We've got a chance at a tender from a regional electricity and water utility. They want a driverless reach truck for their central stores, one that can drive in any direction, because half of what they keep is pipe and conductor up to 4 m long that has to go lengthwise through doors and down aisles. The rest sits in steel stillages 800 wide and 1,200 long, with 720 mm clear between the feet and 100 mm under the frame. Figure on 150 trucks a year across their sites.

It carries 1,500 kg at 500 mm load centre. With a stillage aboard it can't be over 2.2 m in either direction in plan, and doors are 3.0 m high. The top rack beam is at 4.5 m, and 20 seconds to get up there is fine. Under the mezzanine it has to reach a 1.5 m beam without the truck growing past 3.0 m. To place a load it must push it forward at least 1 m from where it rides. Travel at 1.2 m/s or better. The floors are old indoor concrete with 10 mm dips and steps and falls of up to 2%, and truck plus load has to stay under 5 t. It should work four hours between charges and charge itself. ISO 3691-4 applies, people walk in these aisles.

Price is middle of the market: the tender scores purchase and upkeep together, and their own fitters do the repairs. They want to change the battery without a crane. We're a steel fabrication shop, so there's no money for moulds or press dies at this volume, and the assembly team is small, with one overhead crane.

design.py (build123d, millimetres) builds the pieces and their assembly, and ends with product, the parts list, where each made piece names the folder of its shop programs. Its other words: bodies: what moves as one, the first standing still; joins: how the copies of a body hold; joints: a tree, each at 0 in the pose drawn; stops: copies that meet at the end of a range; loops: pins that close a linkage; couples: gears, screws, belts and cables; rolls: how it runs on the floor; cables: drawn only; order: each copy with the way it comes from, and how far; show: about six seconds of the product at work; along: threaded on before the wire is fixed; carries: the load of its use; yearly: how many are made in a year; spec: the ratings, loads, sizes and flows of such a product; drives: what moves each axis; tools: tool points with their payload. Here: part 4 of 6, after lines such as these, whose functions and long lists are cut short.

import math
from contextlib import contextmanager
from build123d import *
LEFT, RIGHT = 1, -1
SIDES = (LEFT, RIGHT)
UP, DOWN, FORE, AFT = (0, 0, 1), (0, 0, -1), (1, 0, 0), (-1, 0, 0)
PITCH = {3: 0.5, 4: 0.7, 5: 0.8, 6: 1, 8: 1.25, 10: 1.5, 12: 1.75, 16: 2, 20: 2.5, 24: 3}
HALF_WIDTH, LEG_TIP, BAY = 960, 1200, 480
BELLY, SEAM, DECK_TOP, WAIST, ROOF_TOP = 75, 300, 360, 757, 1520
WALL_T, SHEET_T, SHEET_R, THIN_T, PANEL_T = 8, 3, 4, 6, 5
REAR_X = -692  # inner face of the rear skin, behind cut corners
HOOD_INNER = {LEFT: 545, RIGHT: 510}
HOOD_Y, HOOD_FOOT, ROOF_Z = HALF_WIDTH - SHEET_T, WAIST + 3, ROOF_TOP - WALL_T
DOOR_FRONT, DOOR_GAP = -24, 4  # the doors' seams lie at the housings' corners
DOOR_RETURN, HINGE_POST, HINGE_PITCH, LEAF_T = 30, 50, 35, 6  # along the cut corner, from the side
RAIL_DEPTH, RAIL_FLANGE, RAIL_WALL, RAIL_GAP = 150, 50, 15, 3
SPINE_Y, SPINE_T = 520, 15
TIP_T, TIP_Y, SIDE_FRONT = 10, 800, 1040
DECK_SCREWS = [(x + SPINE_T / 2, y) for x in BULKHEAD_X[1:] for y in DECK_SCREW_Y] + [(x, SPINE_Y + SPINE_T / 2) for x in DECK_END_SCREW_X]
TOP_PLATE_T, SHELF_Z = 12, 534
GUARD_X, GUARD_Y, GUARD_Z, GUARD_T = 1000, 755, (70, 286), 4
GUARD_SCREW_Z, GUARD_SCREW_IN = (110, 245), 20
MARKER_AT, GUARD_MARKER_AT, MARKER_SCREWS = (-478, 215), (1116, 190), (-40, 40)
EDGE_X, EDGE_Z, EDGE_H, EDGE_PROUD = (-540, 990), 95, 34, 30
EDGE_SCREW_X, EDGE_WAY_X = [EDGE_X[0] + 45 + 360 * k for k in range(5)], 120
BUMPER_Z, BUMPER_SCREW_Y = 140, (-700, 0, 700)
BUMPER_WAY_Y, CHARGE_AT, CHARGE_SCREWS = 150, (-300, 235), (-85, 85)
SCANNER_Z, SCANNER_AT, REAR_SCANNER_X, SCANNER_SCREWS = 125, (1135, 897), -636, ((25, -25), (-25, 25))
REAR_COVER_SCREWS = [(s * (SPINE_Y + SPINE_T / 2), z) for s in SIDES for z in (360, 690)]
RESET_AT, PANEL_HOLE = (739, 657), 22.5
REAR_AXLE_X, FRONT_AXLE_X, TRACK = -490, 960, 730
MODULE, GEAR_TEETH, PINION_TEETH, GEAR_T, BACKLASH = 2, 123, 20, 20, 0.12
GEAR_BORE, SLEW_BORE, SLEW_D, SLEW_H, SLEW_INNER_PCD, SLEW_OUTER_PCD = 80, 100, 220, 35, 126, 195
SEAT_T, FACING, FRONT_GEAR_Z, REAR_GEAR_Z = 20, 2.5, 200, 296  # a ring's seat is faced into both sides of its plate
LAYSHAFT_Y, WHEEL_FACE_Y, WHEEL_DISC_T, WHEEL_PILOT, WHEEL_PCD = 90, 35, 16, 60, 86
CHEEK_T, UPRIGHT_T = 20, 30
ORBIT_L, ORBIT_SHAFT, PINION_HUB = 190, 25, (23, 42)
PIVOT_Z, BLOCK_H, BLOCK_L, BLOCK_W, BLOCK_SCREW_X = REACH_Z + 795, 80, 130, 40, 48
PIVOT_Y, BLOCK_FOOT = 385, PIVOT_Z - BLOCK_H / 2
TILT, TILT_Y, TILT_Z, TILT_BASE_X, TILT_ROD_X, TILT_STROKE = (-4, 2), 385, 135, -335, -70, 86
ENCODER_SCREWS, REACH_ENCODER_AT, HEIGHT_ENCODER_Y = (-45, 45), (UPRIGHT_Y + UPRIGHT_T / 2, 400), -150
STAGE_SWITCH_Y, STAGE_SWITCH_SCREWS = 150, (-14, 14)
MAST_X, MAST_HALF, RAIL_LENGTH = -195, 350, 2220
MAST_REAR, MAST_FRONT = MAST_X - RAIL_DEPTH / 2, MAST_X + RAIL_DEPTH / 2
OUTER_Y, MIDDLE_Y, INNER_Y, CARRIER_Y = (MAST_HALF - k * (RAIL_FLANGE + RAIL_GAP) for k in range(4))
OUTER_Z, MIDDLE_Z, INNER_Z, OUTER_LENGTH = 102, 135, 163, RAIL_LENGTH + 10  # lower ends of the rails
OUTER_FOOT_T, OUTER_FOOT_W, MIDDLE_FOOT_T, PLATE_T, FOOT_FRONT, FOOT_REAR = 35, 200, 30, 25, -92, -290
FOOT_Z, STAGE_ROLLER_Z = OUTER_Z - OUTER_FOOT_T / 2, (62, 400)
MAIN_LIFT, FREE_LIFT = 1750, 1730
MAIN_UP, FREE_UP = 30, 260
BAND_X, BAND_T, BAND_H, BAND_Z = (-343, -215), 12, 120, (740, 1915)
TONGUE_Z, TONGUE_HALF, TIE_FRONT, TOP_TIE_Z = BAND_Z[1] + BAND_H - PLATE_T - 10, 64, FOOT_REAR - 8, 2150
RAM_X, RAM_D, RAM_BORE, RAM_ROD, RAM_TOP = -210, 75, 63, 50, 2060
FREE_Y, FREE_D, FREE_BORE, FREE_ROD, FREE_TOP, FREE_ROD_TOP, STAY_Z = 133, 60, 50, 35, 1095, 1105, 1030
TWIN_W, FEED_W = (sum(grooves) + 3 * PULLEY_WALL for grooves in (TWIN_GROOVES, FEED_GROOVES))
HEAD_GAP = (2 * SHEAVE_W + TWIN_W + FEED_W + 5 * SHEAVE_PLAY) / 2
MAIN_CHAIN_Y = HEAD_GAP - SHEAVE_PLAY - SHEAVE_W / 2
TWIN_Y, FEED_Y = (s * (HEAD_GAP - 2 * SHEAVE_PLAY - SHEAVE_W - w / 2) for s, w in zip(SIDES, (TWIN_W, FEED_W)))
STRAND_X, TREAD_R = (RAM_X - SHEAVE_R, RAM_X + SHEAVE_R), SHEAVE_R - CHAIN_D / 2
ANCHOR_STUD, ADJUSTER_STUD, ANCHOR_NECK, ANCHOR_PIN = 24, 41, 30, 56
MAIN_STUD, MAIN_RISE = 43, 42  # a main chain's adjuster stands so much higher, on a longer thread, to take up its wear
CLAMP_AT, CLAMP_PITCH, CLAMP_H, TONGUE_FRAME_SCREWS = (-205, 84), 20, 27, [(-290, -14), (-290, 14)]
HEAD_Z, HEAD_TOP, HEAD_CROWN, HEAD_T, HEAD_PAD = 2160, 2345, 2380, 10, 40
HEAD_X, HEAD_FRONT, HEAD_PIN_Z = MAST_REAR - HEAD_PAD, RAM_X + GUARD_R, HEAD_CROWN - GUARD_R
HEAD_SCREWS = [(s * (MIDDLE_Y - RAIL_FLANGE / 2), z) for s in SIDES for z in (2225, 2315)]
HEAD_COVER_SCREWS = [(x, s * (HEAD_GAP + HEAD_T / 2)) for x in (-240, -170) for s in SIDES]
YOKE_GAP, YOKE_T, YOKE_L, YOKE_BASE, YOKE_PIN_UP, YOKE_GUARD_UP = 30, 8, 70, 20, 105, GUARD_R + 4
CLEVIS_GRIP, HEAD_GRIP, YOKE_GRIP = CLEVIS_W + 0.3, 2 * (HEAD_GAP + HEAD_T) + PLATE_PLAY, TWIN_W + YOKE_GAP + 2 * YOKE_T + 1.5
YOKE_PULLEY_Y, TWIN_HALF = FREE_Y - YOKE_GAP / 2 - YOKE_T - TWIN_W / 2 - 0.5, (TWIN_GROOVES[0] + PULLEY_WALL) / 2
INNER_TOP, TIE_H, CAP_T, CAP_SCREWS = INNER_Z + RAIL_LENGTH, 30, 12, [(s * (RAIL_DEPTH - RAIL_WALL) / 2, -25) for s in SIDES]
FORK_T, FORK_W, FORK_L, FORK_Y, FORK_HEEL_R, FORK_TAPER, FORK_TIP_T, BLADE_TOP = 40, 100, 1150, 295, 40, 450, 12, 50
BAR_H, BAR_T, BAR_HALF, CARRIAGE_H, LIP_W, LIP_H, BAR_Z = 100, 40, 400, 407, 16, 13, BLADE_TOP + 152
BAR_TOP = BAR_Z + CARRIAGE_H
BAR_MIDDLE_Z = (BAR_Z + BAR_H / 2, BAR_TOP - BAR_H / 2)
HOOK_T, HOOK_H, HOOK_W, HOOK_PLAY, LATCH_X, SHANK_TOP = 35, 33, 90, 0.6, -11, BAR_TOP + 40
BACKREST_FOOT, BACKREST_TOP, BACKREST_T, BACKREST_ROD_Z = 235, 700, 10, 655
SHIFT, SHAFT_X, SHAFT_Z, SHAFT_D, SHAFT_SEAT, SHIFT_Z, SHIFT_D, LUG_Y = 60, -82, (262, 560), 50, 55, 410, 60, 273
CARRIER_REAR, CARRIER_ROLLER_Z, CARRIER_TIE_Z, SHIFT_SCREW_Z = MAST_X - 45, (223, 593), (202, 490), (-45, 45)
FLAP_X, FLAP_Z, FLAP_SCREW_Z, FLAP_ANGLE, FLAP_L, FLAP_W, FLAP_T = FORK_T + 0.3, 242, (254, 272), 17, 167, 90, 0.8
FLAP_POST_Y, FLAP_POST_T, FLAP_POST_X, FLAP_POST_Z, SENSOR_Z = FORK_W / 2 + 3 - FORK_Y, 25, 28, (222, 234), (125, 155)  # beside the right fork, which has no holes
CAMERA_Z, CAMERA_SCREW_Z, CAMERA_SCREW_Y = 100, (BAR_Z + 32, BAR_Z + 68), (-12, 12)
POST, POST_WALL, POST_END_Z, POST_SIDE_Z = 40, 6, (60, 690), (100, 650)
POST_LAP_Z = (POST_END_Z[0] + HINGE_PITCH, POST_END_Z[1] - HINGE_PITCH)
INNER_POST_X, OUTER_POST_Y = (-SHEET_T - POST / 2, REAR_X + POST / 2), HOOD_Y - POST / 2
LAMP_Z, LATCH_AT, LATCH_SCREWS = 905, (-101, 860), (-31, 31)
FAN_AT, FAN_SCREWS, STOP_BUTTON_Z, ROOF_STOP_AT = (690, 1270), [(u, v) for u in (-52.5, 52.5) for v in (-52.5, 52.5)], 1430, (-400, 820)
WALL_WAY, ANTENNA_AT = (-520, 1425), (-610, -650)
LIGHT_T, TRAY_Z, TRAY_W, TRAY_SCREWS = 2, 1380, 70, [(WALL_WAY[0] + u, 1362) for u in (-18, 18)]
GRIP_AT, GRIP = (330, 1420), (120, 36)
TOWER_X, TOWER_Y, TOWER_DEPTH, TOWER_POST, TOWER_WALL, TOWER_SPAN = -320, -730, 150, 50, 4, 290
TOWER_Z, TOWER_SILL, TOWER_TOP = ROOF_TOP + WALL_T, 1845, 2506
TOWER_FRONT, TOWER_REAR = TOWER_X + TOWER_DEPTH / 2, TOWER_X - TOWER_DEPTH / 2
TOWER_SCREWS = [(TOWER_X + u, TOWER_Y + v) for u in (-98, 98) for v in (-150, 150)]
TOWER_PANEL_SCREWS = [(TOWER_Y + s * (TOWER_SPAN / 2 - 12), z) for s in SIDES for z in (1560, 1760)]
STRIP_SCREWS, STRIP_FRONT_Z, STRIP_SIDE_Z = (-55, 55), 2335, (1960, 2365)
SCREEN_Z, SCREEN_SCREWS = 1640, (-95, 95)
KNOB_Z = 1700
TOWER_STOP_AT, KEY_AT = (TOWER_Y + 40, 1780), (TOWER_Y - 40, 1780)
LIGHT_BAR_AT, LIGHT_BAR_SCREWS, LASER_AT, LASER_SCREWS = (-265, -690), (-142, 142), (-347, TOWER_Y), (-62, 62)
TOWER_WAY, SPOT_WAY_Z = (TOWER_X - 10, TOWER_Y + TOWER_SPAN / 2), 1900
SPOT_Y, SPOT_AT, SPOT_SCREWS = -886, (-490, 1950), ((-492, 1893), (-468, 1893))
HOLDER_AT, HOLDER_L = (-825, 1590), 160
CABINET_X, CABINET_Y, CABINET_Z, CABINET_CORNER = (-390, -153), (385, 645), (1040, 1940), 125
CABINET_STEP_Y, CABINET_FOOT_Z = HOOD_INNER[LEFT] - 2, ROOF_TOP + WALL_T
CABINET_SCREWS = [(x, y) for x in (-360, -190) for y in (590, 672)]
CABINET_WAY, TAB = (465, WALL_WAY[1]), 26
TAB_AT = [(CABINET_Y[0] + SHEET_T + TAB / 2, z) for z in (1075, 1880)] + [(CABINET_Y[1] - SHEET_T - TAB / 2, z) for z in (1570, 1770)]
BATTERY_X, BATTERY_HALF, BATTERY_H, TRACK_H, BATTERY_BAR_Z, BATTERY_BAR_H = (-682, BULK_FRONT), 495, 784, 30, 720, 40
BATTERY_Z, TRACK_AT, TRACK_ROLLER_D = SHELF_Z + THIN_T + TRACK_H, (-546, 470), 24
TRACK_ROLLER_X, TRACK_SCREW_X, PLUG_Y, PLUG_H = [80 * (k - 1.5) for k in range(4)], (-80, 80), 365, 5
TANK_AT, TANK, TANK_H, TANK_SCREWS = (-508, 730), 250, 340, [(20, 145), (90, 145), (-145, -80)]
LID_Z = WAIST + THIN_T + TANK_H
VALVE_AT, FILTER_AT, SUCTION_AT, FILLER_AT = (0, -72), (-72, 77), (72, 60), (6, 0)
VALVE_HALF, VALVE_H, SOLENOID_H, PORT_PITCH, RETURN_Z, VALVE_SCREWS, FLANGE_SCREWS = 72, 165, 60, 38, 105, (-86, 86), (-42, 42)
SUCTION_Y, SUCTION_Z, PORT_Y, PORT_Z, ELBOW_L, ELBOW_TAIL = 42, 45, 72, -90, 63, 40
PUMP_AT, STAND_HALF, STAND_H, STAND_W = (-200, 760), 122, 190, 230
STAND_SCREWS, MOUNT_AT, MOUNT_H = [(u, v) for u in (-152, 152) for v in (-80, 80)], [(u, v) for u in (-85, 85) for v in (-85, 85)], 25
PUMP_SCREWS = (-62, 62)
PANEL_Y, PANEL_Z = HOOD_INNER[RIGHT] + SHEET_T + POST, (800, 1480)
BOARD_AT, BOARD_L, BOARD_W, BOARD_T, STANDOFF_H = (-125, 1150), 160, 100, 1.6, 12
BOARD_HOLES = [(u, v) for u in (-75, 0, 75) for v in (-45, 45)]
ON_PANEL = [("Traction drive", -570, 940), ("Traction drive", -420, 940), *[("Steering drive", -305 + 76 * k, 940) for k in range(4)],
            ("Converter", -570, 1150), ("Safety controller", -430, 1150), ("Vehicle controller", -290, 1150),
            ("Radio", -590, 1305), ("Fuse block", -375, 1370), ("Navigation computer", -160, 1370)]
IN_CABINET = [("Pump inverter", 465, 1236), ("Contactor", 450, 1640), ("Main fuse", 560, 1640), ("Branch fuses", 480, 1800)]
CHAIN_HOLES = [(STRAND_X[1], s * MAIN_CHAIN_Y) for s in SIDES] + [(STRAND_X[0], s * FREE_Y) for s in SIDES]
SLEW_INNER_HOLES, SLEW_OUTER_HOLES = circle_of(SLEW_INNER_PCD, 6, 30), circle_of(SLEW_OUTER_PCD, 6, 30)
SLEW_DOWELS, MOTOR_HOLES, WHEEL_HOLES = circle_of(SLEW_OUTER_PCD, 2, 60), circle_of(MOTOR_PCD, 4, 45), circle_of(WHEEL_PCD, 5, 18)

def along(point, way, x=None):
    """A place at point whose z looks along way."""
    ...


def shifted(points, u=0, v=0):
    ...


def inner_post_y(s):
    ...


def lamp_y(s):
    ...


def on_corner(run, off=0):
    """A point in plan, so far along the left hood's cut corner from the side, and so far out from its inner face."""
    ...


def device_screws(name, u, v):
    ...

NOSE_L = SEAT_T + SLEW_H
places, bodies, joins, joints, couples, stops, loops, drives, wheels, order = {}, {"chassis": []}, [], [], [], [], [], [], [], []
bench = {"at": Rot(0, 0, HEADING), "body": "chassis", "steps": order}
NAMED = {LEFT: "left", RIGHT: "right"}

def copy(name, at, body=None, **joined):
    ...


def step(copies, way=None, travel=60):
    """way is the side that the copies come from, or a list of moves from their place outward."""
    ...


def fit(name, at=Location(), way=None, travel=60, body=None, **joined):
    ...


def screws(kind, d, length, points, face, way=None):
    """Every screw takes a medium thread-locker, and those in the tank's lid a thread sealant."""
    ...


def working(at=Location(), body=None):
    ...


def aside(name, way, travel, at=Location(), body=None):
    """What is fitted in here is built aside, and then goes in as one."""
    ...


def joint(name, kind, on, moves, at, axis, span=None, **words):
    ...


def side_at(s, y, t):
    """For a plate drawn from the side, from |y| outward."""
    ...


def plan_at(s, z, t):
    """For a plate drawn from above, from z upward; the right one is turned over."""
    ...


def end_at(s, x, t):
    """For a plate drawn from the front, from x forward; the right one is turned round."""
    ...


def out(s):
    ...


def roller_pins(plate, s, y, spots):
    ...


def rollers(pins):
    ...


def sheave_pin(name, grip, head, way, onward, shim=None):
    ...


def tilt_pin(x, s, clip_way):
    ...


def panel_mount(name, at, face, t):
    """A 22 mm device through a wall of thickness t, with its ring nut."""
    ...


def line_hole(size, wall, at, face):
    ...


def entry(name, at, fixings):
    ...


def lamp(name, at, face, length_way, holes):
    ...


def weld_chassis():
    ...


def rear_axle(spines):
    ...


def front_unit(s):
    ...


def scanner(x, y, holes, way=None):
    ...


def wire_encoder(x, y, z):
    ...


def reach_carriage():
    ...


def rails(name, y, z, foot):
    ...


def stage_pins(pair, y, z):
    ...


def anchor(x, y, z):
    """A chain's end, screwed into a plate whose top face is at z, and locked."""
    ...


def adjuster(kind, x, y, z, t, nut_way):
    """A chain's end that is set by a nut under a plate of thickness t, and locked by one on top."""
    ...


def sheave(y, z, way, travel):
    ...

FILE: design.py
def pulley(kind, y, z, way, travel):
    name = f"{kind.lower()} {len(places.get(kind, ())) + 1}"
    fit(kind, along((RAM_X, y, z), (0, 1, 0)), way, travel, name)
    joint(name, "hinge", bench["body"], name, (RAM_X, y, z), (0, 1, 0))


def carrier():
    """The carrier, which rolls in the inner stage, with its side-shift cylinder."""
    plate = fit("Anchor plate", plan_at(LEFT, CARRIER_TIE_Z[0], CHEEK_T))
    sides = {s: fit("Carrier side", side_at(s, CARRIER_Y - CHEEK_T, CHEEK_T), out(s), weld=plate) for s in SIDES}
    fit("Carrier tie", Pos(SHAFT_X, 0, CARRIER_TIE_Z[1] + CHEEK_T / 2), FORE, 90, weld=sides.values())
    rings = rollers([stub for s, side in sides.items() for stub in roller_pins(side, s, CARRIER_Y, [(MAST_X, z) for z in CARRIER_ROLLER_Z])])
    for s, side in sides.items():
        for z in SHAFT_Z:
            fit("Shift bush", along((SHAFT_X, s * CARRIER_Y, z), out(-s)), out(s), 30, press=side)
        adjuster("Chain adjuster", STRAND_X[1], s * FREE_Y, CARRIER_TIE_Z[0] + CHEEK_T, CHEEK_T, DOWN)
    at = along((SHAFT_X, 0, SHIFT_Z), (0, 1, 0), UP)
    pair = [copy("Shift barrel", at), copy("Shift rod", at, "forks")]
    step(pair, (0, 1, 0), 500)
    screws("Cap", 8, 25, [(SHAFT_X, CARRIER_Y + 10, SHIFT_Z + v) for v in SHIFT_SCREW_Z], (0, 1, 0))
    joint("side shift", "slide", "carrier", "forks", (SHAFT_X, 0, SHIFT_Z), (0, 1, 0), (-SHIFT, SHIFT))
    stops.extend({"joint": "side shift", "at": s * SHIFT, "between": pair} for s in SIDES)
    drives.append({"joint": "side shift", "by": pair, "rated": 23600, "peak": 26500, "speed": 50, "brake": True})  # 50/25 at 160 and 180 bar
    return rings

def fork_frame():
    with aside("fork frame", FORE, 100):
        upper = fit("Upper bar", Pos(0, 0, BAR_MIDDLE_Z[1]))
        lugs = [fit("Frame lug", side_at(s, LUG_Y, PLATE_T), AFT, weld=upper) for s in SIDES]
        fit("Lower bar", Pos(0, 0, BAR_MIDDLE_Z[0]) * Rot(180, 0, 0), FORE, weld=lugs)
    end = LUG_Y + PLATE_T
    for z in SHAFT_Z:
        fit("Shift shaft", along((SHAFT_X, 0, z), (0, 1, 0)), (0, 1, 0), 2 * end + 10)
        for s in SIDES:
            fit("Shaft washer", along((SHAFT_X, s * end, z), out(s)), out(s), 10)
            screws("Cap", 10, 20, [(SHAFT_X, s * (end + GUARD_T), z)], out(s))
    screws("Cap", 12, 45, [(SHAFT_X, -end, SHIFT_Z)], out(RIGHT))
    for s in SIDES:
        fit("Fork", Pos(0, s * FORK_Y, 0), out(s), 200)
        fit("Fork latch", Pos(LATCH_X, s * FORK_Y, BAR_TOP + HOOK_H), UP, 50)
    with working(Pos(0, FLAP_POST_Y + FLAP_POST_T / 2, 0)):
        fit("Flap post", Location(), FORE)
        screws("Cap", 6, 40, [(FLAP_POST_X, 0, z) for z in FLAP_POST_Z], FORE)
        fit("Flap switch", Pos(FLAP_POST_X, 0, 0), FORE, 20)
        screws("Cap", 4, 12, [(FLAP_POST_X + 4, 0, z) for z in SENSOR_Z], FORE)
        fit("Pallet flap", Pos(FLAP_X, FLAP_POST_T / 2, 0), FORE, 30)
        screws("Button", 5, 8, [(FLAP_X + FLAP_T, 0, z) for z in FLAP_SCREW_Z], FORE)
    with aside("backrest", UP, 500):
        hoop = fit("Backrest")
        fit("Backrest rod", along((-BAR_T / 2 - 10, 0, BACKREST_ROD_Z), (0, 1, 0)), AFT, 40, weld=hoop)
    for s in SIDES:
        screws("Flat", 10, 25, [(-BAR_T / 2, s * (BAR_HALF + BACKREST_T), z) for z in BAR_MIDDLE_Z], out(s))
    fit("Camera arm", end_at(LEFT, 0, THIN_T), FORE)
    screws("Cap", 6, 16, [(THIN_T, 0, z) for z in CAMERA_SCREW_Z], FORE)
    fit("Pallet camera", along((THIN_T, 0, CAMERA_Z), FORE, UP), FORE, 30)
    screws("Cap", 4, 16, [(THIN_T + 10, y, CAMERA_Z) for y in CAMERA_SCREW_Y], FORE)


def inner_stage():
    foot = fit("Inner foot", plan_at(LEFT, INNER_Z - PLATE_T, PLATE_T))
    pair = rails("Stage rail", INNER_Y, INNER_Z, foot)
    fit("Inner tie", Pos(MAST_REAR - CHEEK_T / 2, 0, INNER_TOP - TIE_H / 2), AFT, weld=pair.values())
    for s, rail in pair.items():
        fit("Ram stay", plan_at(s, STAY_Z, BAND_T), AFT, 130, weld=rail)
    rollers(stage_pins(pair, INNER_Y, INNER_Z))
    rams = {}
    for s in SIDES:
        anchor(STRAND_X[1], s * MAIN_CHAIN_Y, INNER_Z)
        anchor(STRAND_X[0], s * FREE_Y, INNER_Z)
        rams[s] = [copy("Free barrel", Pos(RAM_X, s * FREE_Y, INNER_Z)), copy("Free rod", Pos(RAM_X, s * FREE_Y, INNER_Z + FREE_UP / 2), f"{NAMED[s]} free ram")]
        step(rams[s], UP, 900)
        screws("Flat", 12, 40, [(RAM_X, s * FREE_Y, INNER_Z - PLATE_T)], DOWN)
        fit("Hose clamp", Pos(CLAMP_AT[0], s * CLAMP_AT[1], INNER_Z), UP)
        screws("Cap", 6, 40, [(CLAMP_AT[0], s * CLAMP_AT[1], INNER_Z + CLAMP_H + 3)], UP)
    with aside("carrier", UP, 2000, Pos(0, 0, FREE_UP), "carrier"):
        rings = carrier()
    span = (-FREE_UP, FREE_LIFT - FREE_UP)
    joint("free lift", "slide", "inner stage", "carrier", (MAST_X, 0, SHIFT_Z + FREE_UP), UP, span)
    for s, pair in rams.items():
        ram, y, z = f"{NAMED[s]} free ram", s * FREE_Y, FREE_ROD_TOP + YOKE_PIN_UP
        with working(Pos(0, 0, FREE_UP / 2), ram):
            with aside(f"{NAMED[s]} yoke", UP, 60):
                base = fit("Yoke base", Pos(RAM_X, y, FREE_ROD_TOP + YOKE_BASE / 2))
                for k in SIDES:
                    fit("Yoke cheek", Pos(RAM_X, y + k * (YOKE_GAP + YOKE_T) / 2, z), out(k), weld=base)
            screws("Cap", 12, 40, [(RAM_X, y, FREE_ROD_TOP + YOKE_BASE)], UP)
            sheave(y, z, UP, 170)
            pulley("Hose pulley", s * YOKE_PULLEY_Y, z, UP, 170)
            sheave_pin("Yoke pin", YOKE_GRIP, (RAM_X, s * (YOKE_PULLEY_Y - TWIN_W / 2 - 0.5), z), out(s), [(200, 0, 0)])
            screws("Hex", 8, 65, [(RAM_X, y + s * (YOKE_GAP / 2 + YOKE_T), z + YOKE_GUARD_UP)], out(s), [(0, 66 * s, 0), (0, 0, 1200)])
            joint(ram, "slide", "inner stage", ram, (RAM_X, y, 700), UP, [v / 2 for v in span])
        couples.append({"follows": ram, "drive": "free lift", "ratio": 0.5, "cable": True})
        stops.extend({"joint": ram, "at": v / 2, "between": pair} for v in span)
    # Both rams lift, on one hose, where "by" names one: two 50 bores at 160 and 180 bar, halved by the chains
    drives.append({"joint": "free lift", "by": rams[LEFT], "rated": 31400, "peak": 35300, "speed": 300, "brake": True})
    for s in SIDES:
        cap = fit("Rail cap", plan_at(s, INNER_TOP, CAP_T), UP)
        screws("Cap", 8, 25, [(x, s * y, INNER_TOP + CAP_T) for x, y in shifted(CAP_SCREWS, MAST_X, INNER_Y)], UP)
    stops.extend([{"joint": "free lift", "at": span[0], "between": [rings[-2], foot]}, {"joint": "free lift", "at": span[1], "between": [rings[-1], cap]}])


def mast():
    pair = rails("Outer rail", OUTER_Y, OUTER_Z, fit("Outer foot", plan_at(LEFT, OUTER_Z - OUTER_FOOT_T, OUTER_FOOT_T)))
    tie = fit("Chain tie", plan_at(LEFT, TONGUE_Z, PLATE_T), AFT, 200, weld=pair.values())
    for z in BAND_Z:
        fit("Mast band", Pos(0, 0, z), AFT, 150, weld=[*pair.values(), tie] if z < TONGUE_Z < z + BAND_H else pair.values())
    fit("Top tie", plan_at(LEFT, TOP_TIE_Z, PLATE_T), AFT, weld=pair.values())
    for s, rail in pair.items():
        fit("Trunnion", along((MAST_X, s * OUTER_Y, PIVOT_Z), out(s)), out(s), 20, weld=rail)
        fit("Lifting eye", side_at(s, OUTER_Y, BAND_T), out(s), weld=rail)
        packer = fit("Tilt packer", side_at(s, OUTER_Y, PLATE_T), out(s), weld=rail)
        fit("Tilt arm", side_at(s, OUTER_Y + PLATE_T, CHEEK_T), out(s), 30, weld=packer)
    ram = [copy("Main barrel", Pos(RAM_X, 0, OUTER_Z)), copy("Main rod", Pos(RAM_X, 0, OUTER_Z + MAIN_UP), "middle stage")]
    step(ram, UP, 2250)
    screws("Flat", 12, 50, [(RAM_X, 0, OUTER_Z - OUTER_FOOT_T)], DOWN)
    for s in SIDES:
        adjuster("Main adjuster", STRAND_X[0], s * MAIN_CHAIN_Y, TONGUE_Z + PLATE_T, PLATE_T, [(0, 0, -130), (-120, 0, 0)])
    entry("Mast frame", Pos(0, 0, TONGUE_Z + PLATE_T), TONGUE_FRAME_SCREWS)
    wire_encoder(FOOT_FRONT, HEIGHT_ENCODER_Y, FOOT_Z)
    fit("Stage switch", along((FOOT_FRONT, STAGE_SWITCH_Y, FOOT_Z), FORE, UP), FORE, 20)
    screws("Cap", 5, 14, [(FOOT_FRONT + 4, STAGE_SWITCH_Y + v, FOOT_Z) for v in STAGE_SWITCH_SCREWS], FORE)
    with aside("middle stage", UP, 2250, Pos(0, 0, MAIN_UP), "middle stage"):
        pair = rails("Stage rail", MIDDLE_Y, MIDDLE_Z, fit("Middle foot", plan_at(LEFT, MIDDLE_Z - MIDDLE_FOOT_T, MIDDLE_FOOT_T)))
        for s, rail in pair.items():
            fit("Head pad", Pos(MAST_REAR - HEAD_PAD / 2, s * (MIDDLE_Y - RAIL_FLANGE / 2), sum(z for _, z in HEAD_SCREWS) / 4), AFT, weld=rail)
        rollers(stage_pins(pair, MIDDLE_Y, MIDDLE_Z))
    with aside("inner stage", UP, 2250, Pos(0, 0, 2 * MAIN_UP), "inner stage"):
        inner_stage()
    with working(Pos(0, 0, MAIN_UP), "middle stage"):
        with aside("mast head", AFT, 230):
            beam = fit("Head beam", end_at(LEFT, HEAD_X - CHEEK_T, CHEEK_T))
            cheeks = [fit("Head cheek", side_at(s, HEAD_GAP, HEAD_T), FORE, weld=beam) for s in SIDES]
            fit("Ram saddle", Pos(RAM_X, 0, HEAD_Z + PLATE_T / 2), DOWN, weld=cheeks)
        screws("Cap", 12, 45, [(HEAD_X - CHEEK_T, *h) for h in HEAD_SCREWS], AFT)
        screws("Cap", 12, 45, [(RAM_X, 0, HEAD_Z + PLATE_T)], UP)
        for s in SIDES:
            sheave(s * MAIN_CHAIN_Y, HEAD_PIN_Z, FORE, 170)
        pulley("Hose pulley", TWIN_Y, HEAD_PIN_Z, FORE, 170)
        pulley("Feed pulley", FEED_Y, HEAD_PIN_Z, FORE, 170)
        sheave_pin("Head pin", HEAD_GRIP, (RAM_X, -HEAD_GAP - HEAD_T, HEAD_PIN_Z), (0, 1, 0), [(0, 0, -190), (0, 30, 0), (200, 0, 0)], "Head shim")
        fit("Head cover", Location(), FORE, 150)
        screws("Button", 5, 12, [(*h, HEAD_CROWN + SHEET_T) for h in HEAD_COVER_SCREWS], UP)
    span = (-MAIN_UP, MAIN_LIFT - MAIN_UP)
    joint("main lift", "slide", "mast", "middle stage", (MAST_X, 0, 400), UP, span)
    joint("inner lift", "slide", "middle stage", "inner stage", (MAST_X, 0, 450), UP, span)
    couples.append({"follows": "inner lift", "drive": "main lift", "ratio": 1, "cable": True})
    stops.extend({"joint": "main lift", "at": v, "between": ram} for v in span)
    drives.append({"joint": "main lift", "by": ram, "rated": 49800, "peak": 56000, "speed": 150, "brake": True})  # a 63 bore at 160 and 180 bar
    with working(Pos(0, 0, 2 * MAIN_UP + FREE_UP), "forks"):
        fork_frame()
    for s in SIDES:
        with aside(f"{NAMED[s]} pivot block", out(s), 50, Pos(MAST_X, s * PIVOT_Y, PIVOT_Z) * Rot(0, 0, 0 if s == LEFT else 180), "carriage"):
            seat, bore = fit("Pivot block"), along((0, 0, 0), (0, 1, 0))
            step([copy("Pivot bush", bore, press=seat), copy("Pivot ball", bore, "mast")], (0, -1, 0), 50)


def hydraulics():
    x, y = TANK_AT
    with aside("tank", [(0, 0, 5), (700, 0, 0)], None, Pos(x, y, 0)):
        shell = fit("Tank shell", Pos(0, 0, WAIST + THIN_T))
        fit("Tank base", Pos(0, 0, WAIST), DOWN, weld=shell)
        fit("Tank lid", Pos(0, 0, LID_Z), UP, weld=shell)
        top = LID_Z + TIP_T
        for name, at, deep in (("Return filter", FILTER_AT, 295), ("Suction strainer", SUCTION_AT, 328)):
            fit(name, Pos(*at, top), UP, deep)
            screws("Cap", 8, 20, [(at[0] + u, at[1], top + 10) for u in FLANGE_SCREWS], UP)
        fit("Filler cap", Pos(*FILLER_AT, top), UP, 135)
        fit("Valve block", Pos(*VALVE_AT, top), UP)
        screws("Cap", 8, 20, [(VALVE_AT[0] + u, VALVE_AT[1], top + 12) for u in VALVE_SCREWS], UP)
    screws("Hex", 8, 16, [(*h, WAIST + THIN_T) for h in shifted(TANK_SCREWS, x, y)], UP)
    fit("Suction elbow", along((x + SUCTION_AT[0], y + SUCTION_AT[1] + SUCTION_Y, top + SUCTION_Z), (0, 1, 0), DOWN), (0, 1, 0), 20)
    with aside("pump unit", FORE, 400, Pos(*PUMP_AT, WAIST)):
        fit("Pump stand")
        step([copy("Rubber mount", Pos(*h, STAND_H)) for h in MOUNT_AT], UP, 20)
        with aside("pump set", UP, 170, Pos(0, 0, STAND_H + MOUNT_H)):
            fit("Pump motor")
            fit("Gear pump", Location(), DOWN, 20)
            screws("Cap", 8, 25, [(u, 0, -12) for u in PUMP_SCREWS], DOWN)
        screws("Cap", 8, 25, [(*h, STAND_H + MOUNT_H + 14) for h in MOUNT_AT], UP)
        fit("Suction elbow", along((0, PORT_Y, STAND_H + MOUNT_H + PORT_Z), (0, 1, 0), AFT), (0, 1, 0), 20)
    screws("Cap", 8, 16, [(*h, WAIST + WALL_T) for h in shifted(STAND_SCREWS, *PUMP_AT)], UP, [(0, 0, 30), (-10, 0, 0), (0, 400, 0)])


def controls():
    face, y = (0, -1, 0), -PANEL_Y - PANEL_T
    with aside("control panel", FORE, 720):
        panel = fit("Control panel", side_at(RIGHT, PANEL_Y, PANEL_T))
        line_hole("Large", panel, (WALL_WAY[0], y, WALL_WAY[1]), face)
        for name, x, z in ON_PANEL:
            fit(name, along((x, y, z), face, FORE), face, 20)
            screws("Button", 5, 8, [(u, y - 3, v) for u, v in device_screws(name, x, z)], face)
        holes = shifted(BOARD_HOLES, *BOARD_AT)
        step([copy("Board spacer", along((u, y, v), face)) for u, v in holes], face, 10)
        fit("Valve board", along((BOARD_AT[0], y - STANDOFF_H, BOARD_AT[1]), face, FORE), face, 20)
        screws("Cap", 3, 6, [(u, y - STANDOFF_H - BOARD_T, v) for u, v in holes], face)
    for x, outward in zip(INNER_POST_X, (100, -100)):
        screws("Button", 6, 12, [(x, y, WAIST + z) for z in POST_SIDE_Z], face, [(0, -30, 0), (outward, 0, 0)])


def tower():
    top, side = TOWER_TOP + WALL_T, TOWER_Y - (TOWER_SPAN + TOWER_POST) / 2
    with aside("tower", UP, 60):
        foot = fit("Tower foot", plan_at(LEFT, ROOF_TOP, WALL_T))
        posts = [fit(f"{name} tower post", Pos(TOWER_X, TOWER_Y + s * TOWER_SPAN / 2, TOWER_Z), UP, weld=foot) for name, s in (("Inner", LEFT), ("Outer", RIGHT))]
        fit("Tower front", Pos(0, TOWER_Y, 0), FORE, 170, weld=[foot, *posts])
        fit("Tower lintel", Pos(TOWER_X, TOWER_Y, TOWER_TOP - TOWER_POST / 2), UP, weld=posts)
        plate = fit("Tower top", plan_at(LEFT, TOWER_TOP, WALL_T), UP, weld=posts)
        fit("Spot arm", Pos(0, SPOT_Y + THIN_T / 2, 0), AFT, weld=posts[1])
        line_hole("Large", foot, (TOWER_X, TOWER_Y, TOWER_Z), UP)
        line_hole("Small", posts[1], (TOWER_REAR, TOWER_Y - TOWER_SPAN / 2, SPOT_WAY_Z), AFT)
        line_hole("Small", plate, (*TOWER_WAY, top), UP)
        for s, post in zip(SIDES, posts):
            line_hole("Small", post, (TOWER_X, TOWER_Y + s * (TOWER_SPAN - TOWER_POST) / 2, SCREEN_Z), out(-s))
        with aside("tower back", AFT, 60):
            back = fit("Tower back", end_at(LEFT, TOWER_REAR - SHEET_T, SHEET_T))
            holder = fit("Pendant holder", Pos(TOWER_REAR - SHEET_T, *HOLDER_AT), AFT, weld=back)
            fit("Tube plug", along((TOWER_REAR - SHEET_T - HOLDER_L, *HOLDER_AT), AFT, UP), AFT, 20, press=holder)
            panel_mount("Stop button", (TOWER_REAR - SHEET_T, *TOWER_STOP_AT), AFT, SHEET_T)
            panel_mount("Key switch", (TOWER_REAR - SHEET_T, *KEY_AT), AFT, SHEET_T)
        screws("Button", 4, 8, [(TOWER_REAR - SHEET_T, *h) for h in TOWER_PANEL_SCREWS], AFT)
        for s in SIDES:
            lamp("Strip lamp", (TOWER_FRONT, TOWER_Y + s * TOWER_SPAN / 2, STRIP_FRONT_Z), FORE, UP, STRIP_SCREWS)
        for z in STRIP_SIDE_Z:
            lamp("Strip lamp", (TOWER_X, side, z), (0, -1, 0), UP, STRIP_SCREWS)
        fit("Tower knob", along((TOWER_FRONT, TOWER_Y + TOWER_SPAN / 2, KNOB_Z), FORE), FORE, 15)
        lamp("Touch screen", (TOWER_X, side, SCREEN_Z), (0, -1, 0), UP, SCREEN_SCREWS)
        fit("Spot lamp", Pos(0, SPOT_Y, 0), (0, -1, 0), 50)
        screws("Cap", 5, 10, [(x, SPOT_Y - 4, z) for x, z in SPOT_SCREWS], (0, -1, 0))
        fit("Navigation laser", Pos(*LASER_AT, top), UP)
        screws("Cap", 5, 12, [(LASER_AT[0], LASER_AT[1] + v, top + 6) for v in LASER_SCREWS], UP)
        fit("Light bar", Pos(*LIGHT_BAR_AT, top), UP)
        screws("Cap", 5, 10, [(LIGHT_BAR_AT[0], LIGHT_BAR_AT[1] + v, top + 4) for v in LIGHT_BAR_SCREWS], UP)
    screws("Cap", 8, 16, [(*h, TOWER_Z) for h in TOWER_SCREWS], UP)
    panel_mount("Antenna", (*ANTENNA_AT, ROOF_TOP), UP, WALL_T)


def cabinet():
    rear, front = CABINET_X
    with aside("cabinet", UP, 500):
        foot = fit("Cabinet foot", plan_at(LEFT, ROOF_TOP, WALL_T))
        back = fit("Cabinet back", end_at(LEFT, rear - PANEL_T, PANEL_T), AFT, weld=foot)
        side = fit("Cabinet side", Location(), FORE, 260, weld=back)
        top = fit("Cabinet top", Location(), FORE, 260, weld=[back, side, foot])
        for y, z in TAB_AT:
            fit("Door tab", Pos(front - THIN_T / 2, y, z), FORE, 20, weld=side if y < CABINET_STEP_Y else top)
        line_hole("Large", back, (rear - PANEL_T, *CABINET_WAY), AFT)
        for name, y, z in IN_CABINET:
            fit(name, along((rear, y, z), FORE, (0, 1, 0)), FORE, 260)
            screws("Button", 5, 8, [(rear + 3, *h) for h in device_screws(name, y, z)], FORE)
    screws("Cap", 8, 16, [(*h, CABINET_FOOT_Z) for h in CABINET_SCREWS], UP)
    fit("Cabinet door", end_at(LEFT, front, SHEET_T), FORE, 20)
    screws("Button", 6, 10, [(front + SHEET_T, *h) for h in TAB_AT], FORE)


def door(s, post):
    """A hood's side swings on two hinges at the cut corner; its latch turns behind the front post."""
    name, cam, (x, y), (latch_x, latch_z) = f"{NAMED[s]} door", f"{NAMED[s]} latch", on_corner(DOOR_RETURN + DOOR_GAP / 2, SHEET_T + LEAF_T), LATCH_AT
    hinges = [along((x, s * y, WAIST + (end + lap) / 2), (0, 0, -s), (-1, -s, 0)) for end, lap in zip(POST_END_Z, POST_LAP_Z)]
    with aside(name, [(-25, 0, 0), (0, 120 * s, 0)], None, body=name):
        skin = fit(name.capitalize())
        for at in hinges:
            leaves = [copy("Door leaf", at, weld=skin), copy("Hinge leaf", at, "chassis")]
            step(leaves, (-1, s, 0), 20)
        at = along((latch_x, s * HALF_WIDTH, latch_z), out(s), (0, 0, s))
        lock = [copy("Hood handle", at), copy("Latch wing", at, cam)]
        step(lock, out(s), 55)
        screws("Button", 3, 6, [(latch_x, s * (HALF_WIDTH + 3), latch_z + v) for v in LATCH_SCREWS], out(s))
        with working(at, cam):
            tongue = fit("Latch tongue", Location(), DOWN, 10)
            screws("Button", 5, 8, [(0, 0, -SHEET_T - POST - 4)], DOWN)
    u, v = on_corner(HINGE_POST, SHEET_T + LEAF_T)
    screws("Flat", 6, 16, [(u, s * v, WAIST + z) for z in POST_END_Z + POST_LAP_Z], (-1, s, 0))
    joint(cam, "hinge", name, cam, (latch_x, s * (HALF_WIDTH - 25), latch_z), (0, 1, 0), holds_by=lock)
    joint(name, "hinge", "chassis", name, (x, s * y, (WAIST + ROOF_Z) / 2), (0, 0, s), (0, 180), after={cam: 90}, holds_by=[tongue, post])
    stops.extend([{"joint": name, "at": 0, "between": [skin, post]}, {"joint": name, "at": 180, "between": leaves}])


def covers(s, post):
    hand, rear = NAMED[s].title(), REAR_X - SHEET_T
    with aside(f"{NAMED[s]} hood", FORE, 60):
        fit(f"{hand} hood")
        panel_mount("Signal lamp", (0, s * lamp_y(s), LAMP_Z), FORE, SHEET_T)
    screws("Button", 6, 10, [(0, s * y, WAIST + z) for y in (inner_post_y(s), OUTER_POST_Y) for z in POST_END_Z], FORE)
    with aside(f"{NAMED[s]} back", AFT, 160):
        fit(f"{hand} back")
        panel_mount("Stop button", (rear, s * FAN_AT[0], STOP_BUTTON_Z), AFT, SHEET_T)
        fit("Fan", along((REAR_X, s * FAN_AT[0], FAN_AT[1]), FORE, UP), FORE)
        screws("Button", 4, 12, [(rear, s * y, z) for y, z in shifted(FAN_SCREWS, *FAN_AT)], AFT)
    screws("Cap", 6, 10, [(rear, s * inner_post_y(s), WAIST + z) for z in POST_END_Z], AFT)
    door(s, post)
    with aside(f"{NAMED[s]} guard", (1, s, 0), 200):
        guard = fit(f"{hand} guard")
        fit("Guard lid", plan_at(s, GUARD_Z[1], GUARD_T), UP, weld=guard)
        lamp("Marker lamp", (GUARD_MARKER_AT[0], s * (HALF_WIDTH + GUARD_T), GUARD_MARKER_AT[1]), out(s), FORE, MARKER_SCREWS)
    screws("Button", 6, 12, [(SIDE_FRONT - GUARD_SCREW_IN, s * (HALF_WIDTH + GUARD_T), z) for z in GUARD_SCREW_Z], out(s))
    screws("Button", 6, 12, [(LEG_TIP + GUARD_T, s * (TIP_Y - GUARD_SCREW_IN), z) for z in GUARD_SCREW_Z], FORE)
    lamp("Marker lamp", (MARKER_AT[0], s * HALF_WIDTH, MARKER_AT[1]), out(s), FORE, MARKER_SCREWS)
    fit(f"{hand} deck", Location(), UP, 70)
    screws("Flat", 6, 16, [(x, s * y, DECK_TOP) for x, y in DECK_SCREWS], UP)


def battery():
    x, y = TRACK_AT
    for s in SIDES:
        with working(Pos(x, s * y, SHELF_Z + THIN_T) * Rot(0, 0, 0 if s == LEFT else 180)):
            track = [copy("Battery track", Location())]
            for u in TRACK_ROLLER_X:
                name, at = f"battery roller {len(places.get('Battery roller', ())) + 1}", (u, 0, TRACK_H - TRACK_ROLLER_D / 2)
                track.append(copy("Battery roller", along(at, (0, 1, 0)), name))
                joint(name, "hinge", "chassis", name, at, (0, 1, 0))
            step(track, UP, 60)
            screws("Cap", 6, 10, [(u, 0, 3) for u in TRACK_SCREW_X], UP)
    fit("Cable tray", Location(), DOWN, 100)
    for s in SIDES:
        screws("Button", 5, 8, [(u, s * (HOOD_INNER[s] - LIGHT_T), z) for u, z in TRAY_SCREWS], out(-s))
    fit("Battery", Location(), AFT, 320)
    fit("Battery bar", Pos(BATTERY_X[0] - TIP_T / 2, 0, BATTERY_BAR_Z), AFT)
    screws("Flat", 8, 25, [(BATTERY_X[0] - TIP_T, s * (SPINE_Y + SPINE_T / 2), BATTERY_BAR_Z) for s in SIDES], AFT)


def truck():
    spines, latch_posts = weld_chassis()
    panel_mount("Stop button", (*ROOF_STOP_AT, ROOF_TOP), UP, WALL_T)
    panel_mount("Reset button", (0, -RESET_AT[0], RESET_AT[1]), FORE, WALL_T)
    scanner(REAR_SCANNER_X, 0, SCANNER_SCREWS, [(0, 0, 200), (-120, 0, 0)])
    rear_axle(spines)
    for s in SIDES:
        with working(Pos(FRONT_AXLE_X, s * TRACK, 0)):
            front_unit(s)
        scanner(SCANNER_AT[0], s * SCANNER_AT[1], [(u, s * v) for u, v in SCANNER_SCREWS])
        fit("Side edge", Pos(0, s * HALF_WIDTH, EDGE_Z) * Rot(0 if s == LEFT else 180, 0, 0), out(s), 40)
        screws("Cap", 6, 14, [(x, s * (HALF_WIDTH + 6), EDGE_Z) for x in EDGE_SCREW_X], out(s))
        wall = fit("Inner wall", side_at(s, HOOD_INNER[s], SHEET_T), out(-s))
        line_hole("Large", wall, (WALL_WAY[0], s * HOOD_INNER[s], WALL_WAY[1]), out(-s))
        screws("Button", 6, 10, [(x, s * HOOD_INNER[s], WAIST + z) for x in INNER_POST_X for z in POST_SIDE_Z], out(-s))
    hydraulics()
    controls()
    battery()
    reach_carriage()
    with aside("mast", [(0, 0, 3), (1600, 0, 0)], None, body="mast"):
        mast()
    joint("tilt", "hinge", "carriage", "mast", (MAST_X, 0, PIVOT_Z), (0, 1, 0), TILT)
    for s in SIDES:
        with working(body="carriage"):
            screws("Cap", 16, 100, [(MAST_X + k * BLOCK_SCREW_X, s * PIVOT_Y, PIVOT_Z + BLOCK_H / 2) for k in SIDES], UP)
        with working(body="mast"):
            tilt_pin(TILT_ROD_X, s, FORE)
    cabinet()
    tower()
    for s in SIDES:
        covers(s, latch_posts[s])
    skin = REAR_X - SHEET_T - LIGHT_T
    with aside("battery cover", AFT, 300):
        cover = fit("Battery cover")
        for s in SIDES:
            fit("Cover grip", along((skin, s * GRIP_AT[0], GRIP_AT[1]), AFT, (0, 1, 0)), AFT, 15, press=cover)
    screws("Button", 6, 12, [(skin, s * inner_post_y(s), WAIST + z) for s in SIDES for z in POST_LAP_Z], AFT)
    fit("Rear cover", Location(), AFT, 170)
    screws("Button", 6, 12, [(REAR_X - SHEET_T, *h) for h in REAR_COVER_SCREWS], AFT)
    fit("Charging contacts", along((REAR_X - WALL_T, *CHARGE_AT), AFT, (0, 1, 0)), AFT)
    screws("Cap", 6, 14, [(REAR_X - WALL_T - 6, CHARGE_AT[0] + v, CHARGE_AT[1]) for v in CHARGE_SCREWS], AFT)
    fit("Rear edge", Pos(REAR_X - WALL_T, 0, BUMPER_Z), AFT)
    screws("Cap", 6, 14, [(REAR_X - WALL_T - 6, y, BUMPER_Z) for y in BUMPER_SCREW_Y], AFT)


truck()


# ---------------------------------------------------------------- what each piece is made of, or bought as

S355, S235, DC01, C45 = "structural steel S355", "mild steel S235", "steel DC01", "steel C45"
GREY, YELLOW, BLACK, ZINC = "#474a4d paint", "#eaa900 paint", "#1c1d1f paint", "zinc steel"
MADE = {
    (S355, GREY): ["Spine", "Side plate", "Cross plate", "Battery shelf", "Battery stop", "Bulkhead", "Leg floor", "Wheel seat", "Tip plate", "Corner shelf", "Rear shelf", "Left top plate", "Right top plate",
                   "Reach rail", "Tail rail", "Post", "Toe arm", "Axle beam", "Beam cap", "Axle boss", "End stop", "Drive plate", "Turntable", "Wheel web", "Carriage beam", "Carriage side", "Upright", "Pivot seat",
                   "Tilt lug", "Outer rail", "Stage rail", "Outer foot", "Chain tie", "Trunnion", "Lifting eye", "Tilt packer", "Tilt arm", "Middle foot", "Head pad", "Inner foot", "Inner tie",
                   "Ram stay", "Rail cap", "Carrier side", "Anchor plate", "Carrier tie", "Frame lug", "Upper bar", "Lower bar", "Roller pin", "Yoke base", "Yoke cheek", "Camera arm",
                   "Battery bar", "Axle gusset", "Hose guide", "Rear arm", "Front arm", "Arm boss", "Top tie", "Mast band", "Flap post"],
    (S355, BLACK): ["Head beam", "Head cheek", "Ram saddle"],
    (S355, ZINC): ["Pin keeper", "Pivot block", "Pinion washer", "Axle washer", "Shaft washer", "Bearing spacer"],
    (S235, GREY): ["Rear skirt", "Left wall", "Right wall", "Left deck", "Right deck", "Hose duct", "Backrest", "Backrest rod", "Cabinet back", "Tower foot", "Inner tower post", "Outer tower post",
                   "Tower lintel", "Tower top", "Pendant holder", "Spot arm", "Cabinet foot", "Door tab"],
    (S235, YELLOW): ["Left roof", "Right roof", "Left guard", "Right guard", "Guard lid"],
    (S235, BLACK): ["Tank shell", "Tank base", "Tank lid", "Pump stand"],
    (DC01, GREY): ["Rear cover", "Cable tray", "Tower front", "Tower back", "Cabinet side", "Cabinet top", "Cabinet door"],
    (DC01, YELLOW): ["Left hood", "Right hood", "Left door", "Right door", "Left back", "Right back", "Inner wall", "Battery cover"],
    (DC01, BLACK): ["Head cover"],
    (S235, ZINC): ["Control panel"],
    (S355, "#8d9094 paint"): ["Toe bar"],
    ("stainless spring steel 301", "stainless steel"): ["Pallet flap"],
    (C45, "blackened steel"): ["Steering gear", "Steering pinion"],
    ("alloy steel 42CrMo4", ZINC): ["Rock pin", "Load axle", "Clevis pin", "Head pin", "Yoke pin"],
    ("hardened shaft steel", "chrome"): ["Shift shaft"],
    ("acetal (POM)", "black plastic"): ["Hose pulley", "Feed pulley", "Thrust pad"],
    ("FR4", "green"): ["Valve board"]}


def thread(d, start, end, male=False, pitch=None):
    return {"male": male, "d": d, "pitch": pitch or PITCH[d], "from": list(start), "to": list(end)}


def tapped(d, holes, z0, z1):
    return [thread(d, (*h, z0), (*h, z1)) for h in holes]


def bought(name, finish, grams, threads=(), material="steel", **words):
    return {"bought": name, "finish": finish, "material": material, "grams": grams, **({"threads": list(threads)} if threads else {}), **words}


def boxed(name, grams, finish="aluminium"):
    return bought(name, finish, grams, material="aluminium")


def plastic(name, finish, grams, threads=()):
    return bought(name, finish, grams, threads, "PC")


GEARBOX, SERVO = "helical-bevel wheel gearbox 28:1, 2000 kg", "AC servo motor 48 V 1570 W 5 N m 3000 rpm, with 24 V 16 N m spring brake and safety encoder"
STEER_SERVO, SLEWING = "servo gearmotor 48 V 400 W, planetary 35:1, absolute safety encoder", "sealed crossed-roller slewing bearing 100 x 220 x 35"
ROLLER, CYLINDER, RAM = "sealed mast roller bearing 45 x 119.6 x 30", "double-acting hydraulic cylinder {}/25 x {}, 200 bar, with counterbalance valve", "hydraulic lift cylinder {}/{} x {:.0f}, 200 bar, with hose-burst valve"
DRIVE_WHEEL, LOAD_WHEEL = "drive wheel 250 x 100, antistatic polyurethane on a steel centre, 1800 kg", "load wheel 180 x 75, polyurethane on a steel centre, 1200 kg"
ORBIT, RACK_SET = "orbital hydraulic motor 160 cm3, SAE A flange, 25 mm keyed shaft, with double counterbalance valve", "rack and pinion set, module 3, 20 teeth, hardened"
SHEAVE, SPHERICAL = "leaf chain sheave 104 x 28 on a sealed roller bearing, bore 30", "spherical plain bearing GE40, PTFE fabric, maintenance-free"
WHEEL_BEARING, TRACK_SET = "sealed ball bearing 6206-2RS, 30 x 62 x 16", "battery roller track 284 long, four rollers, 400 kg"
HINGE, LATCH = "butt hinge 60 x 56, 180 degrees, one leaf to weld", "recessed quarter-turn latch 78 x 50 with wing and detents"
SENSING = " and CAN stroke sensor"
BRAKED = " and built-in 60 N m spring brake, released by the pressure at its ports"
STEEL, DARK, CHROME, BLACK_PLASTIC = "steel", "#232426 paint", "chrome", "black plastic"
BARREL_22 = [thread(22, (0, 0, 0), (0, 0, -34), True, 1)]
BOUGHT = {
    "Slewing inner": bought(SLEWING, STEEL, 2800), "Slewing outer": bought(SLEWING, STEEL, 4000, tapped(10, SLEW_OUTER_HOLES, SLEW_H, SLEW_H - 22)),
    "Gearbox case": bought(GEARBOX, DARK, 14000, tapped(10, SLEW_INNER_HOLES, REAR_GEAR_Z, REAR_GEAR_Z - 15)),
    "Gearbox input": bought(GEARBOX, STEEL, 400), "Gearbox layshaft": bought(GEARBOX, STEEL, 1800), "Taper bearing": bought(GEARBOX, STEEL, 300),
    "Gearbox output": bought(GEARBOX, STEEL, 3400, tapped(12, WHEEL_HOLES, WHEEL_FACE_Y, WHEEL_FACE_Y + 17)),
    "Traction stator": bought(SERVO, DARK, 8000), "Traction rotor": bought(SERVO, STEEL, 4000), "Motor bearing": bought(SERVO, STEEL, 130),
    "Traction brake": bought(SERVO, STEEL, 3000), "Traction encoder": bought(SERVO, BLACK_PLASTIC, 200),
    "Rear steering motor": bought(STEER_SERVO, DARK, 4300), "Front steering motor": bought(STEER_SERVO, DARK, 4300),
    "Steering shaft": bought(STEER_SERVO, STEEL, 300, tapped(6, [(0, 0)], 0.5 - NOSE_L - GEAR_T, 16.5 - NOSE_L - GEAR_T)),
    "Drive hub": bought(DRIVE_WHEEL, DARK, 7000), "Drive tyre": bought(DRIVE_WHEEL, "#b5651d plastic", 2900),
    "Load hub": bought(LOAD_WHEEL, DARK, 7400), "Load tyre": bought(LOAD_WHEEL, "#b5651d plastic", 920),
    "Bearing inner": bought(WHEEL_BEARING, STEEL, 70), "Bearing outer": bought(WHEEL_BEARING, STEEL, 130),
    "Roller hub": bought(ROLLER, STEEL, 570), "Roller ring": bought(ROLLER, STEEL, 1650), "Roller shim": bought("support washer DIN 988 32 x 45 x 2", STEEL, 12),
    "Head shim": bought("shim ring DIN 988 30 x 42 x 1.5", STEEL, 8),

    "Sheave hub": bought(SHEAVE, STEEL, 330), "Chain sheave": bought(SHEAVE, "blackened steel", 1400), "Pin ring": bought("circlip DIN 471 30 x 1.5", "blackened steel", 3, material="spring steel"),
    "Pivot bush": bought(SPHERICAL, STEEL, 160), "Pivot ball": bought(SPHERICAL, CHROME, 160),
    "Rock bush": bought("flanged bronze bush 30 x 36 x 40 with graphite plugs, maintenance-free", "bronze", 130, material="phosphor bronze"),
    "Shift bush": bought("PTFE-lined steel-backed bush 50 x 55 x 20, maintenance-free", "bronze", 62), "Arm bush": bought("PTFE-lined flanged bush 16 x 18 x 17", "bronze", 9),
    "Arm pin": bought("shoulder screw ISO 7379 16 x 20, M12", "blackened steel", 84, [thread(12, (0, 0, 0), (0, 0, -18), True)]),
    "Fork": bought("forged fork ISO 2328 class 2B, 40 x 100 x 1150, proof tested to ISO 2330", "#5a5d60 paint", 51000, tapped(20, [(LATCH_X, 0)], BAR_TOP + HOOK_H, BAR_TOP), "alloy steel 42CrMo4"),
    "Braked motor": bought(ORBIT + BRAKED, DARK, 7500), "Braked shaft": bought(ORBIT + BRAKED, STEEL, 1950),
    "Reach motor": bought(ORBIT, DARK, 6000), "Reach shaft": bought(ORBIT, STEEL, 1200), "Reach rack": bought(RACK_SET, "blackened steel", 8100),
    "Reach pinion": bought(RACK_SET, "blackened steel", 690, [thread(6, (-22.5, 0, sum(PINION_HUB) / 2), (-ORBIT_SHAFT / 2, 0, sum(PINION_HUB) / 2))]),
    "Reach buffer": bought("polyurethane buffer 50 x 14 with M8 stud", "black rubber", 60, [thread(8, (0, 0, 0), (0, 0, -12), True)]),
    "Tilt barrel": bought(CYLINDER.format(40, TILT_STROKE) + SENSING, DARK, 1700), "Tilt rod": bought(CYLINDER.format(40, TILT_STROKE) + SENSING, CHROME, 1100),
    "Shift barrel": bought("through-rod " + CYLINDER.format(50, 2 * SHIFT) + SENSING, DARK, 5700),
    "Shift rod": bought("through-rod " + CYLINDER.format(50, 2 * SHIFT) + SENSING, CHROME, 2400, tapped(12, [(0, 0)], -LUG_Y, 26 - LUG_Y)),
    "Main barrel": bought(RAM.format(RAM_BORE, RAM_ROD, MAIN_LIFT), DARK, 22000, tapped(12, [(0, 0)], 0, 22)),
    "Main rod": bought(RAM.format(RAM_BORE, RAM_ROD, MAIN_LIFT), CHROME, 31000, tapped(12, [(0, 0)], HEAD_Z - OUTER_Z, HEAD_Z - OUTER_Z - 26)),
    "Free barrel": bought(RAM.format(FREE_BORE, FREE_ROD, FREE_LIFT / 2), DARK, 7000, tapped(12, [(0, 0)], 0, 22)),
    "Free rod": bought(RAM.format(FREE_BORE, FREE_ROD, FREE_LIFT / 2), CHROME, 7000, tapped(12, [(0, 0)], FREE_ROD_TOP - INNER_Z, FREE_ROD_TOP - INNER_Z - 26)),
    "Chain anchor": bought("leaf chain anchor bolt M16 x 55", STEEL, 150, [thread(16, (0, 0, ANCHOR_NECK), (0, 0, -ANCHOR_STUD), True)]),
    "Chain adjuster": bought("leaf chain anchor bolt M16 x 70", STEEL, 175, [thread(16, (0, 0, ANCHOR_NECK), (0, 0, -ADJUSTER_STUD), True)]),
    "Main adjuster": bought("leaf chain anchor bolt M16 x 115", STEEL, 245, [thread(16, (0, 0, MAIN_RISE + ANCHOR_NECK), (0, 0, -MAIN_STUD), True)]),
    "Anchor nut": {"bought": "ISO4032 M16"}, "Lock nut": {"bought": "ISO4035 M16"}, "Pin clip": {"bought": "DIN6799 12"},
    "Fork latch": bought("fork locking pin, dog-point set screw M20 x 50", ZINC, 95, [thread(20, (0, 0, 0), (0, 0, -HOOK_H), True)]),
    "Battery": bought("gel traction battery 48 V 270 Ah, maintenance-free, 24 cells in a steel tray, with its DIN 43589 plug", DARK, 450000),
    "Battery track": bought(TRACK_SET, ZINC, 1050), "Battery roller": bought(TRACK_SET, ZINC, 155),
    "Pump motor": bought("AC pump motor 48 V 9 kW S3", DARK, 42000, tapped(8, [(u, 0) for u in PUMP_SCREWS], 0, 14)),
    "Gear pump": bought("gear pump 14 cm3, 210 bar, inlet M33 x 2", "aluminium", 3800, [thread(33, (0, PORT_Y, PORT_Z), (0, PORT_Y - 18, PORT_Z), pitch=2)], "aluminium"),
    "Suction elbow": bought("adjustable elbow M33 x 2 with O-ring, for DN25 hose", ZINC, 450, [thread(33, (0, 0, 0), (0, 0, -16), True, 2)]),
    "Hose clamp": bought("twin hose clamp DIN 3015-3 size 1, with its cover plate", BLACK_PLASTIC, 40, material="PP"),
    "Guide frame": bought("split entry frame with strain relief, 9 lines", BLACK_PLASTIC, 70, material="PA6"),
    "Mast frame": bought("split entry frame with strain relief, 4 lines", BLACK_PLASTIC, 35, material="PA6"),
    "Rubber mount": bought("bobbin mount 40 x 25, M8 stud and insert", "black rubber", 80, [thread(8, (0, 0, 0), (0, 0, -WALL_T - 2), True), *tapped(8, [(0, 0)], MOUNT_H, MOUNT_H - 13)]),
    "Return filter": boxed("tank-top return filter 10 um with bypass, downpipe and flange gasket", 900),
    "Suction strainer": bought("tank-top suction strainer with flange gasket, outlet M33 x 2", "aluminium", 800, [thread(33, (0, SUCTION_Y, SUCTION_Z), (0, SUCTION_Y - 18, SUCTION_Z), pitch=2)], "aluminium"),
    "Filler cap": plastic("filler breather M24 with dipstick", "red plastic", 40, [thread(24, (0, 0, 0), (0, 0, -TIP_T), True)]),
    "Valve block": bought("hydraulic valve block, 4 sections, 8 solenoids 24 V 20 W, proportional lowering with flow regulator, relief 180 bar, 100 bar port reliefs on reach, "
                          "safety shut-off, lift pressure sensor", STEEL, 14000),
    "Traction drive": boxed("servo drive 48 V 100 A peak, safe speed and stop, brake output", 1500), "Steering drive": boxed("servo drive 48 V 30 A peak, safe position and stop", 600),
    "Converter": boxed("DC/DC converter 48 V to 24 V 600 W", 1300), "Safety controller": plastic("safety controller 24 V 10 W", "yellow plastic", 700),
    "Vehicle controller": boxed("vehicle controller 24 V 8 W, CAN and Ethernet", 700, DARK), "Navigation computer": boxed("fanless navigation computer 24 V 45 W", 2200),
    "Fuse block": plastic("fuse and terminal block with charge relay: 3 x 63 A, 4 x 20 A, 15 A, 5 x 5 A", BLACK_PLASTIC, 500), "Radio": boxed("Wi-Fi client 24 V 5 W", 200),
    "Pump inverter": boxed("pump inverter 48 V 350 A", 3800), "Contactor": plastic("main contactor 48 V 400 A, coil 24 V", BLACK_PLASTIC, 1100), "Main fuse": plastic("fuse 300 A in its holder", BLACK_PLASTIC, 250),
    "Branch fuses": plastic("fuses 100 A and 20 A in their holder", BLACK_PLASTIC, 200),
    "Board spacer": bought("hexagon spacer M3 x 12, male and female", "brass", 3, [thread(3, (0, 0, 0), (0, 0, -PANEL_T), True), *tapped(3, [(0, 0)], STANDOFF_H, STANDOFF_H - 8)], "brass"),
    "Large grommet": bought("push-in grommet for an 80 mm hole", "black rubber", 10, material="rubber EPDM"),
    "Hose grommet": bought("push-in grommet for a 110 mm hole", "black rubber", 14, material="rubber NBR"),
    "Loom grommet": bought("push-in grommet for a 40 mm hole", "black rubber", 4, material="rubber EPDM"),
    "Small grommet": bought("push-in grommet for a 25 mm hole", "black rubber", 2, material="rubber EPDM"),
    "Left trim": bought("push-on edge trim, 650 long", "black rubber", 25, material="rubber NBR"),
    "Right trim": bought("push-on edge trim, 1250 long", "black rubber", 48, material="rubber NBR"),
    "Duct mouth": bought("open ribbed insert for 80 x 40 x 2 tube", BLACK_PLASTIC, 5, material="LDPE"),
    "Tube plug": bought("ribbed plug for 60 x 40 x 2 tube", BLACK_PLASTIC, 10, material="LDPE"),
    "Charging contacts": plastic("charging contact plate 48 V 60 A, two poles, dead until docked", BLACK_PLASTIC, 600),
    "Fan": plastic("fan 120 x 38, 24 V 6 W", BLACK_PLASTIC, 300, tapped(4, FAN_SCREWS, 0, 12)),
    "Safety scanner": plastic("safety laser scanner 275 degrees, 24 V 4 W", BLACK_PLASTIC, 700, tapped(5, SCANNER_SCREWS, 0, -10)),
    "Navigation laser": boxed("navigation laser scanner 360 degrees, 24 V 15 W", 1500, DARK), "Light bar": plastic("amber LED light bar with beeper, 24 V 12 W", "#ffe01a plastic", 900),
    "Marker lamp": plastic("amber LED marker lamp 24 V 1 W", "#c8540f plastic", 60), "Strip lamp": plastic("white LED strip lamp 24 V 3 W", "white plastic", 50),
    "Signal lamp": plastic("LED signal lamp 24 V 2 W, 22 mm barrel", "#ffd9cc plastic", 70, BARREL_22), "Reset button": plastic("reset push button 22 mm, 24 V", "light grey plastic", 30, BARREL_22),
    "Stop button": plastic("emergency stop button 22 mm, two break contacts 24 V 3 A", "red plastic", 60, BARREL_22),
    "Key switch": plastic("key switch 22 mm, 48 V 2 A", BLACK_PLASTIC, 50, BARREL_22), "Antenna": plastic("Wi-Fi puck antenna, 22 mm barrel", BLACK_PLASTIC, 60, BARREL_22),
    "Panel nut": plastic("ring nut M22 x 1", BLACK_PLASTIC, 3, [thread(22, (0, 0, 0), (0, 0, 6), pitch=1)]),
    "Hood handle": bought(LATCH, "#6b5a2a plastic", 60, material="zinc"), "Latch wing": bought(LATCH, ZINC, 50, tapped(5, [(0, 0)], -SHEET_T - POST - 3.8, 8 - SHEET_T - POST)),
    "Latch tongue": bought("latch tongue 77 x 20 x 4 for an 8 mm square", ZINC, 50), "Hinge leaf": bought(HINGE, YELLOW, 90), "Door leaf": bought(HINGE, YELLOW, 85),
    "Cover grip": bought("push-in hand hole trim 120 x 36", "black rubber", 12, material="rubber EPDM"),
    "Tower knob": plastic("knob 25 with M6 stud", BLACK_PLASTIC, 15, [thread(6, (0, 0, 0), (0, 0, -8), True)]),
    "Stage switch": plastic("inductive safety switch 24 V, two channels", BLACK_PLASTIC, 60), "Touch screen": plastic("touch panel 7 inch, 24 V 8 W", BLACK_PLASTIC, 600),
    "Spot lamp": boxed("blue LED warning spot 24 V 6 W", 350, DARK), "Pallet camera": boxed("3D camera 24 V 4 W", 150, DARK),
    "Flap switch": plastic("flat photoelectric switch 24 V, range set from 5 to 50 mm", BLACK_PLASTIC, 20), "Wire encoder": boxed("draw-wire safety encoder, absolute, two channels, 24 V", 400),
    "Side edge": bought("safety edge 34 x 30 on aluminium rail, 24 V", "#2b2c30 plastic", 1300, material="aluminium"),
    "Rear edge": bought("safety edge 50 x 30 on aluminium rail, 24 V", "#2b2c30 plastic", 1900, material="aluminium")}
SCREW_KINDS = {"Cap": "ISO4762", "Button": "ISO7380", "Flat": "ISO10642", "Hex": "ISO4017", "Set": "ISO4026"}

pieces = {name: {"folder": name.lower().replace(" ", "_"), "material": material, "finish": finish} for (material, finish), names in MADE.items() for name in names}
pieces["Pallet flap"]["flexible"] = True
pieces["Inner foot"]["threads"] = tapped(16, CHAIN_HOLES, PLATE_T / 2, -PLATE_T / 2)
pieces.update(BOUGHT)
pieces.update({name: {"bought": f"{SCREW_KINDS[name.split()[0]]} {name.split()[2]}"} for name in places if " screw M" in name})
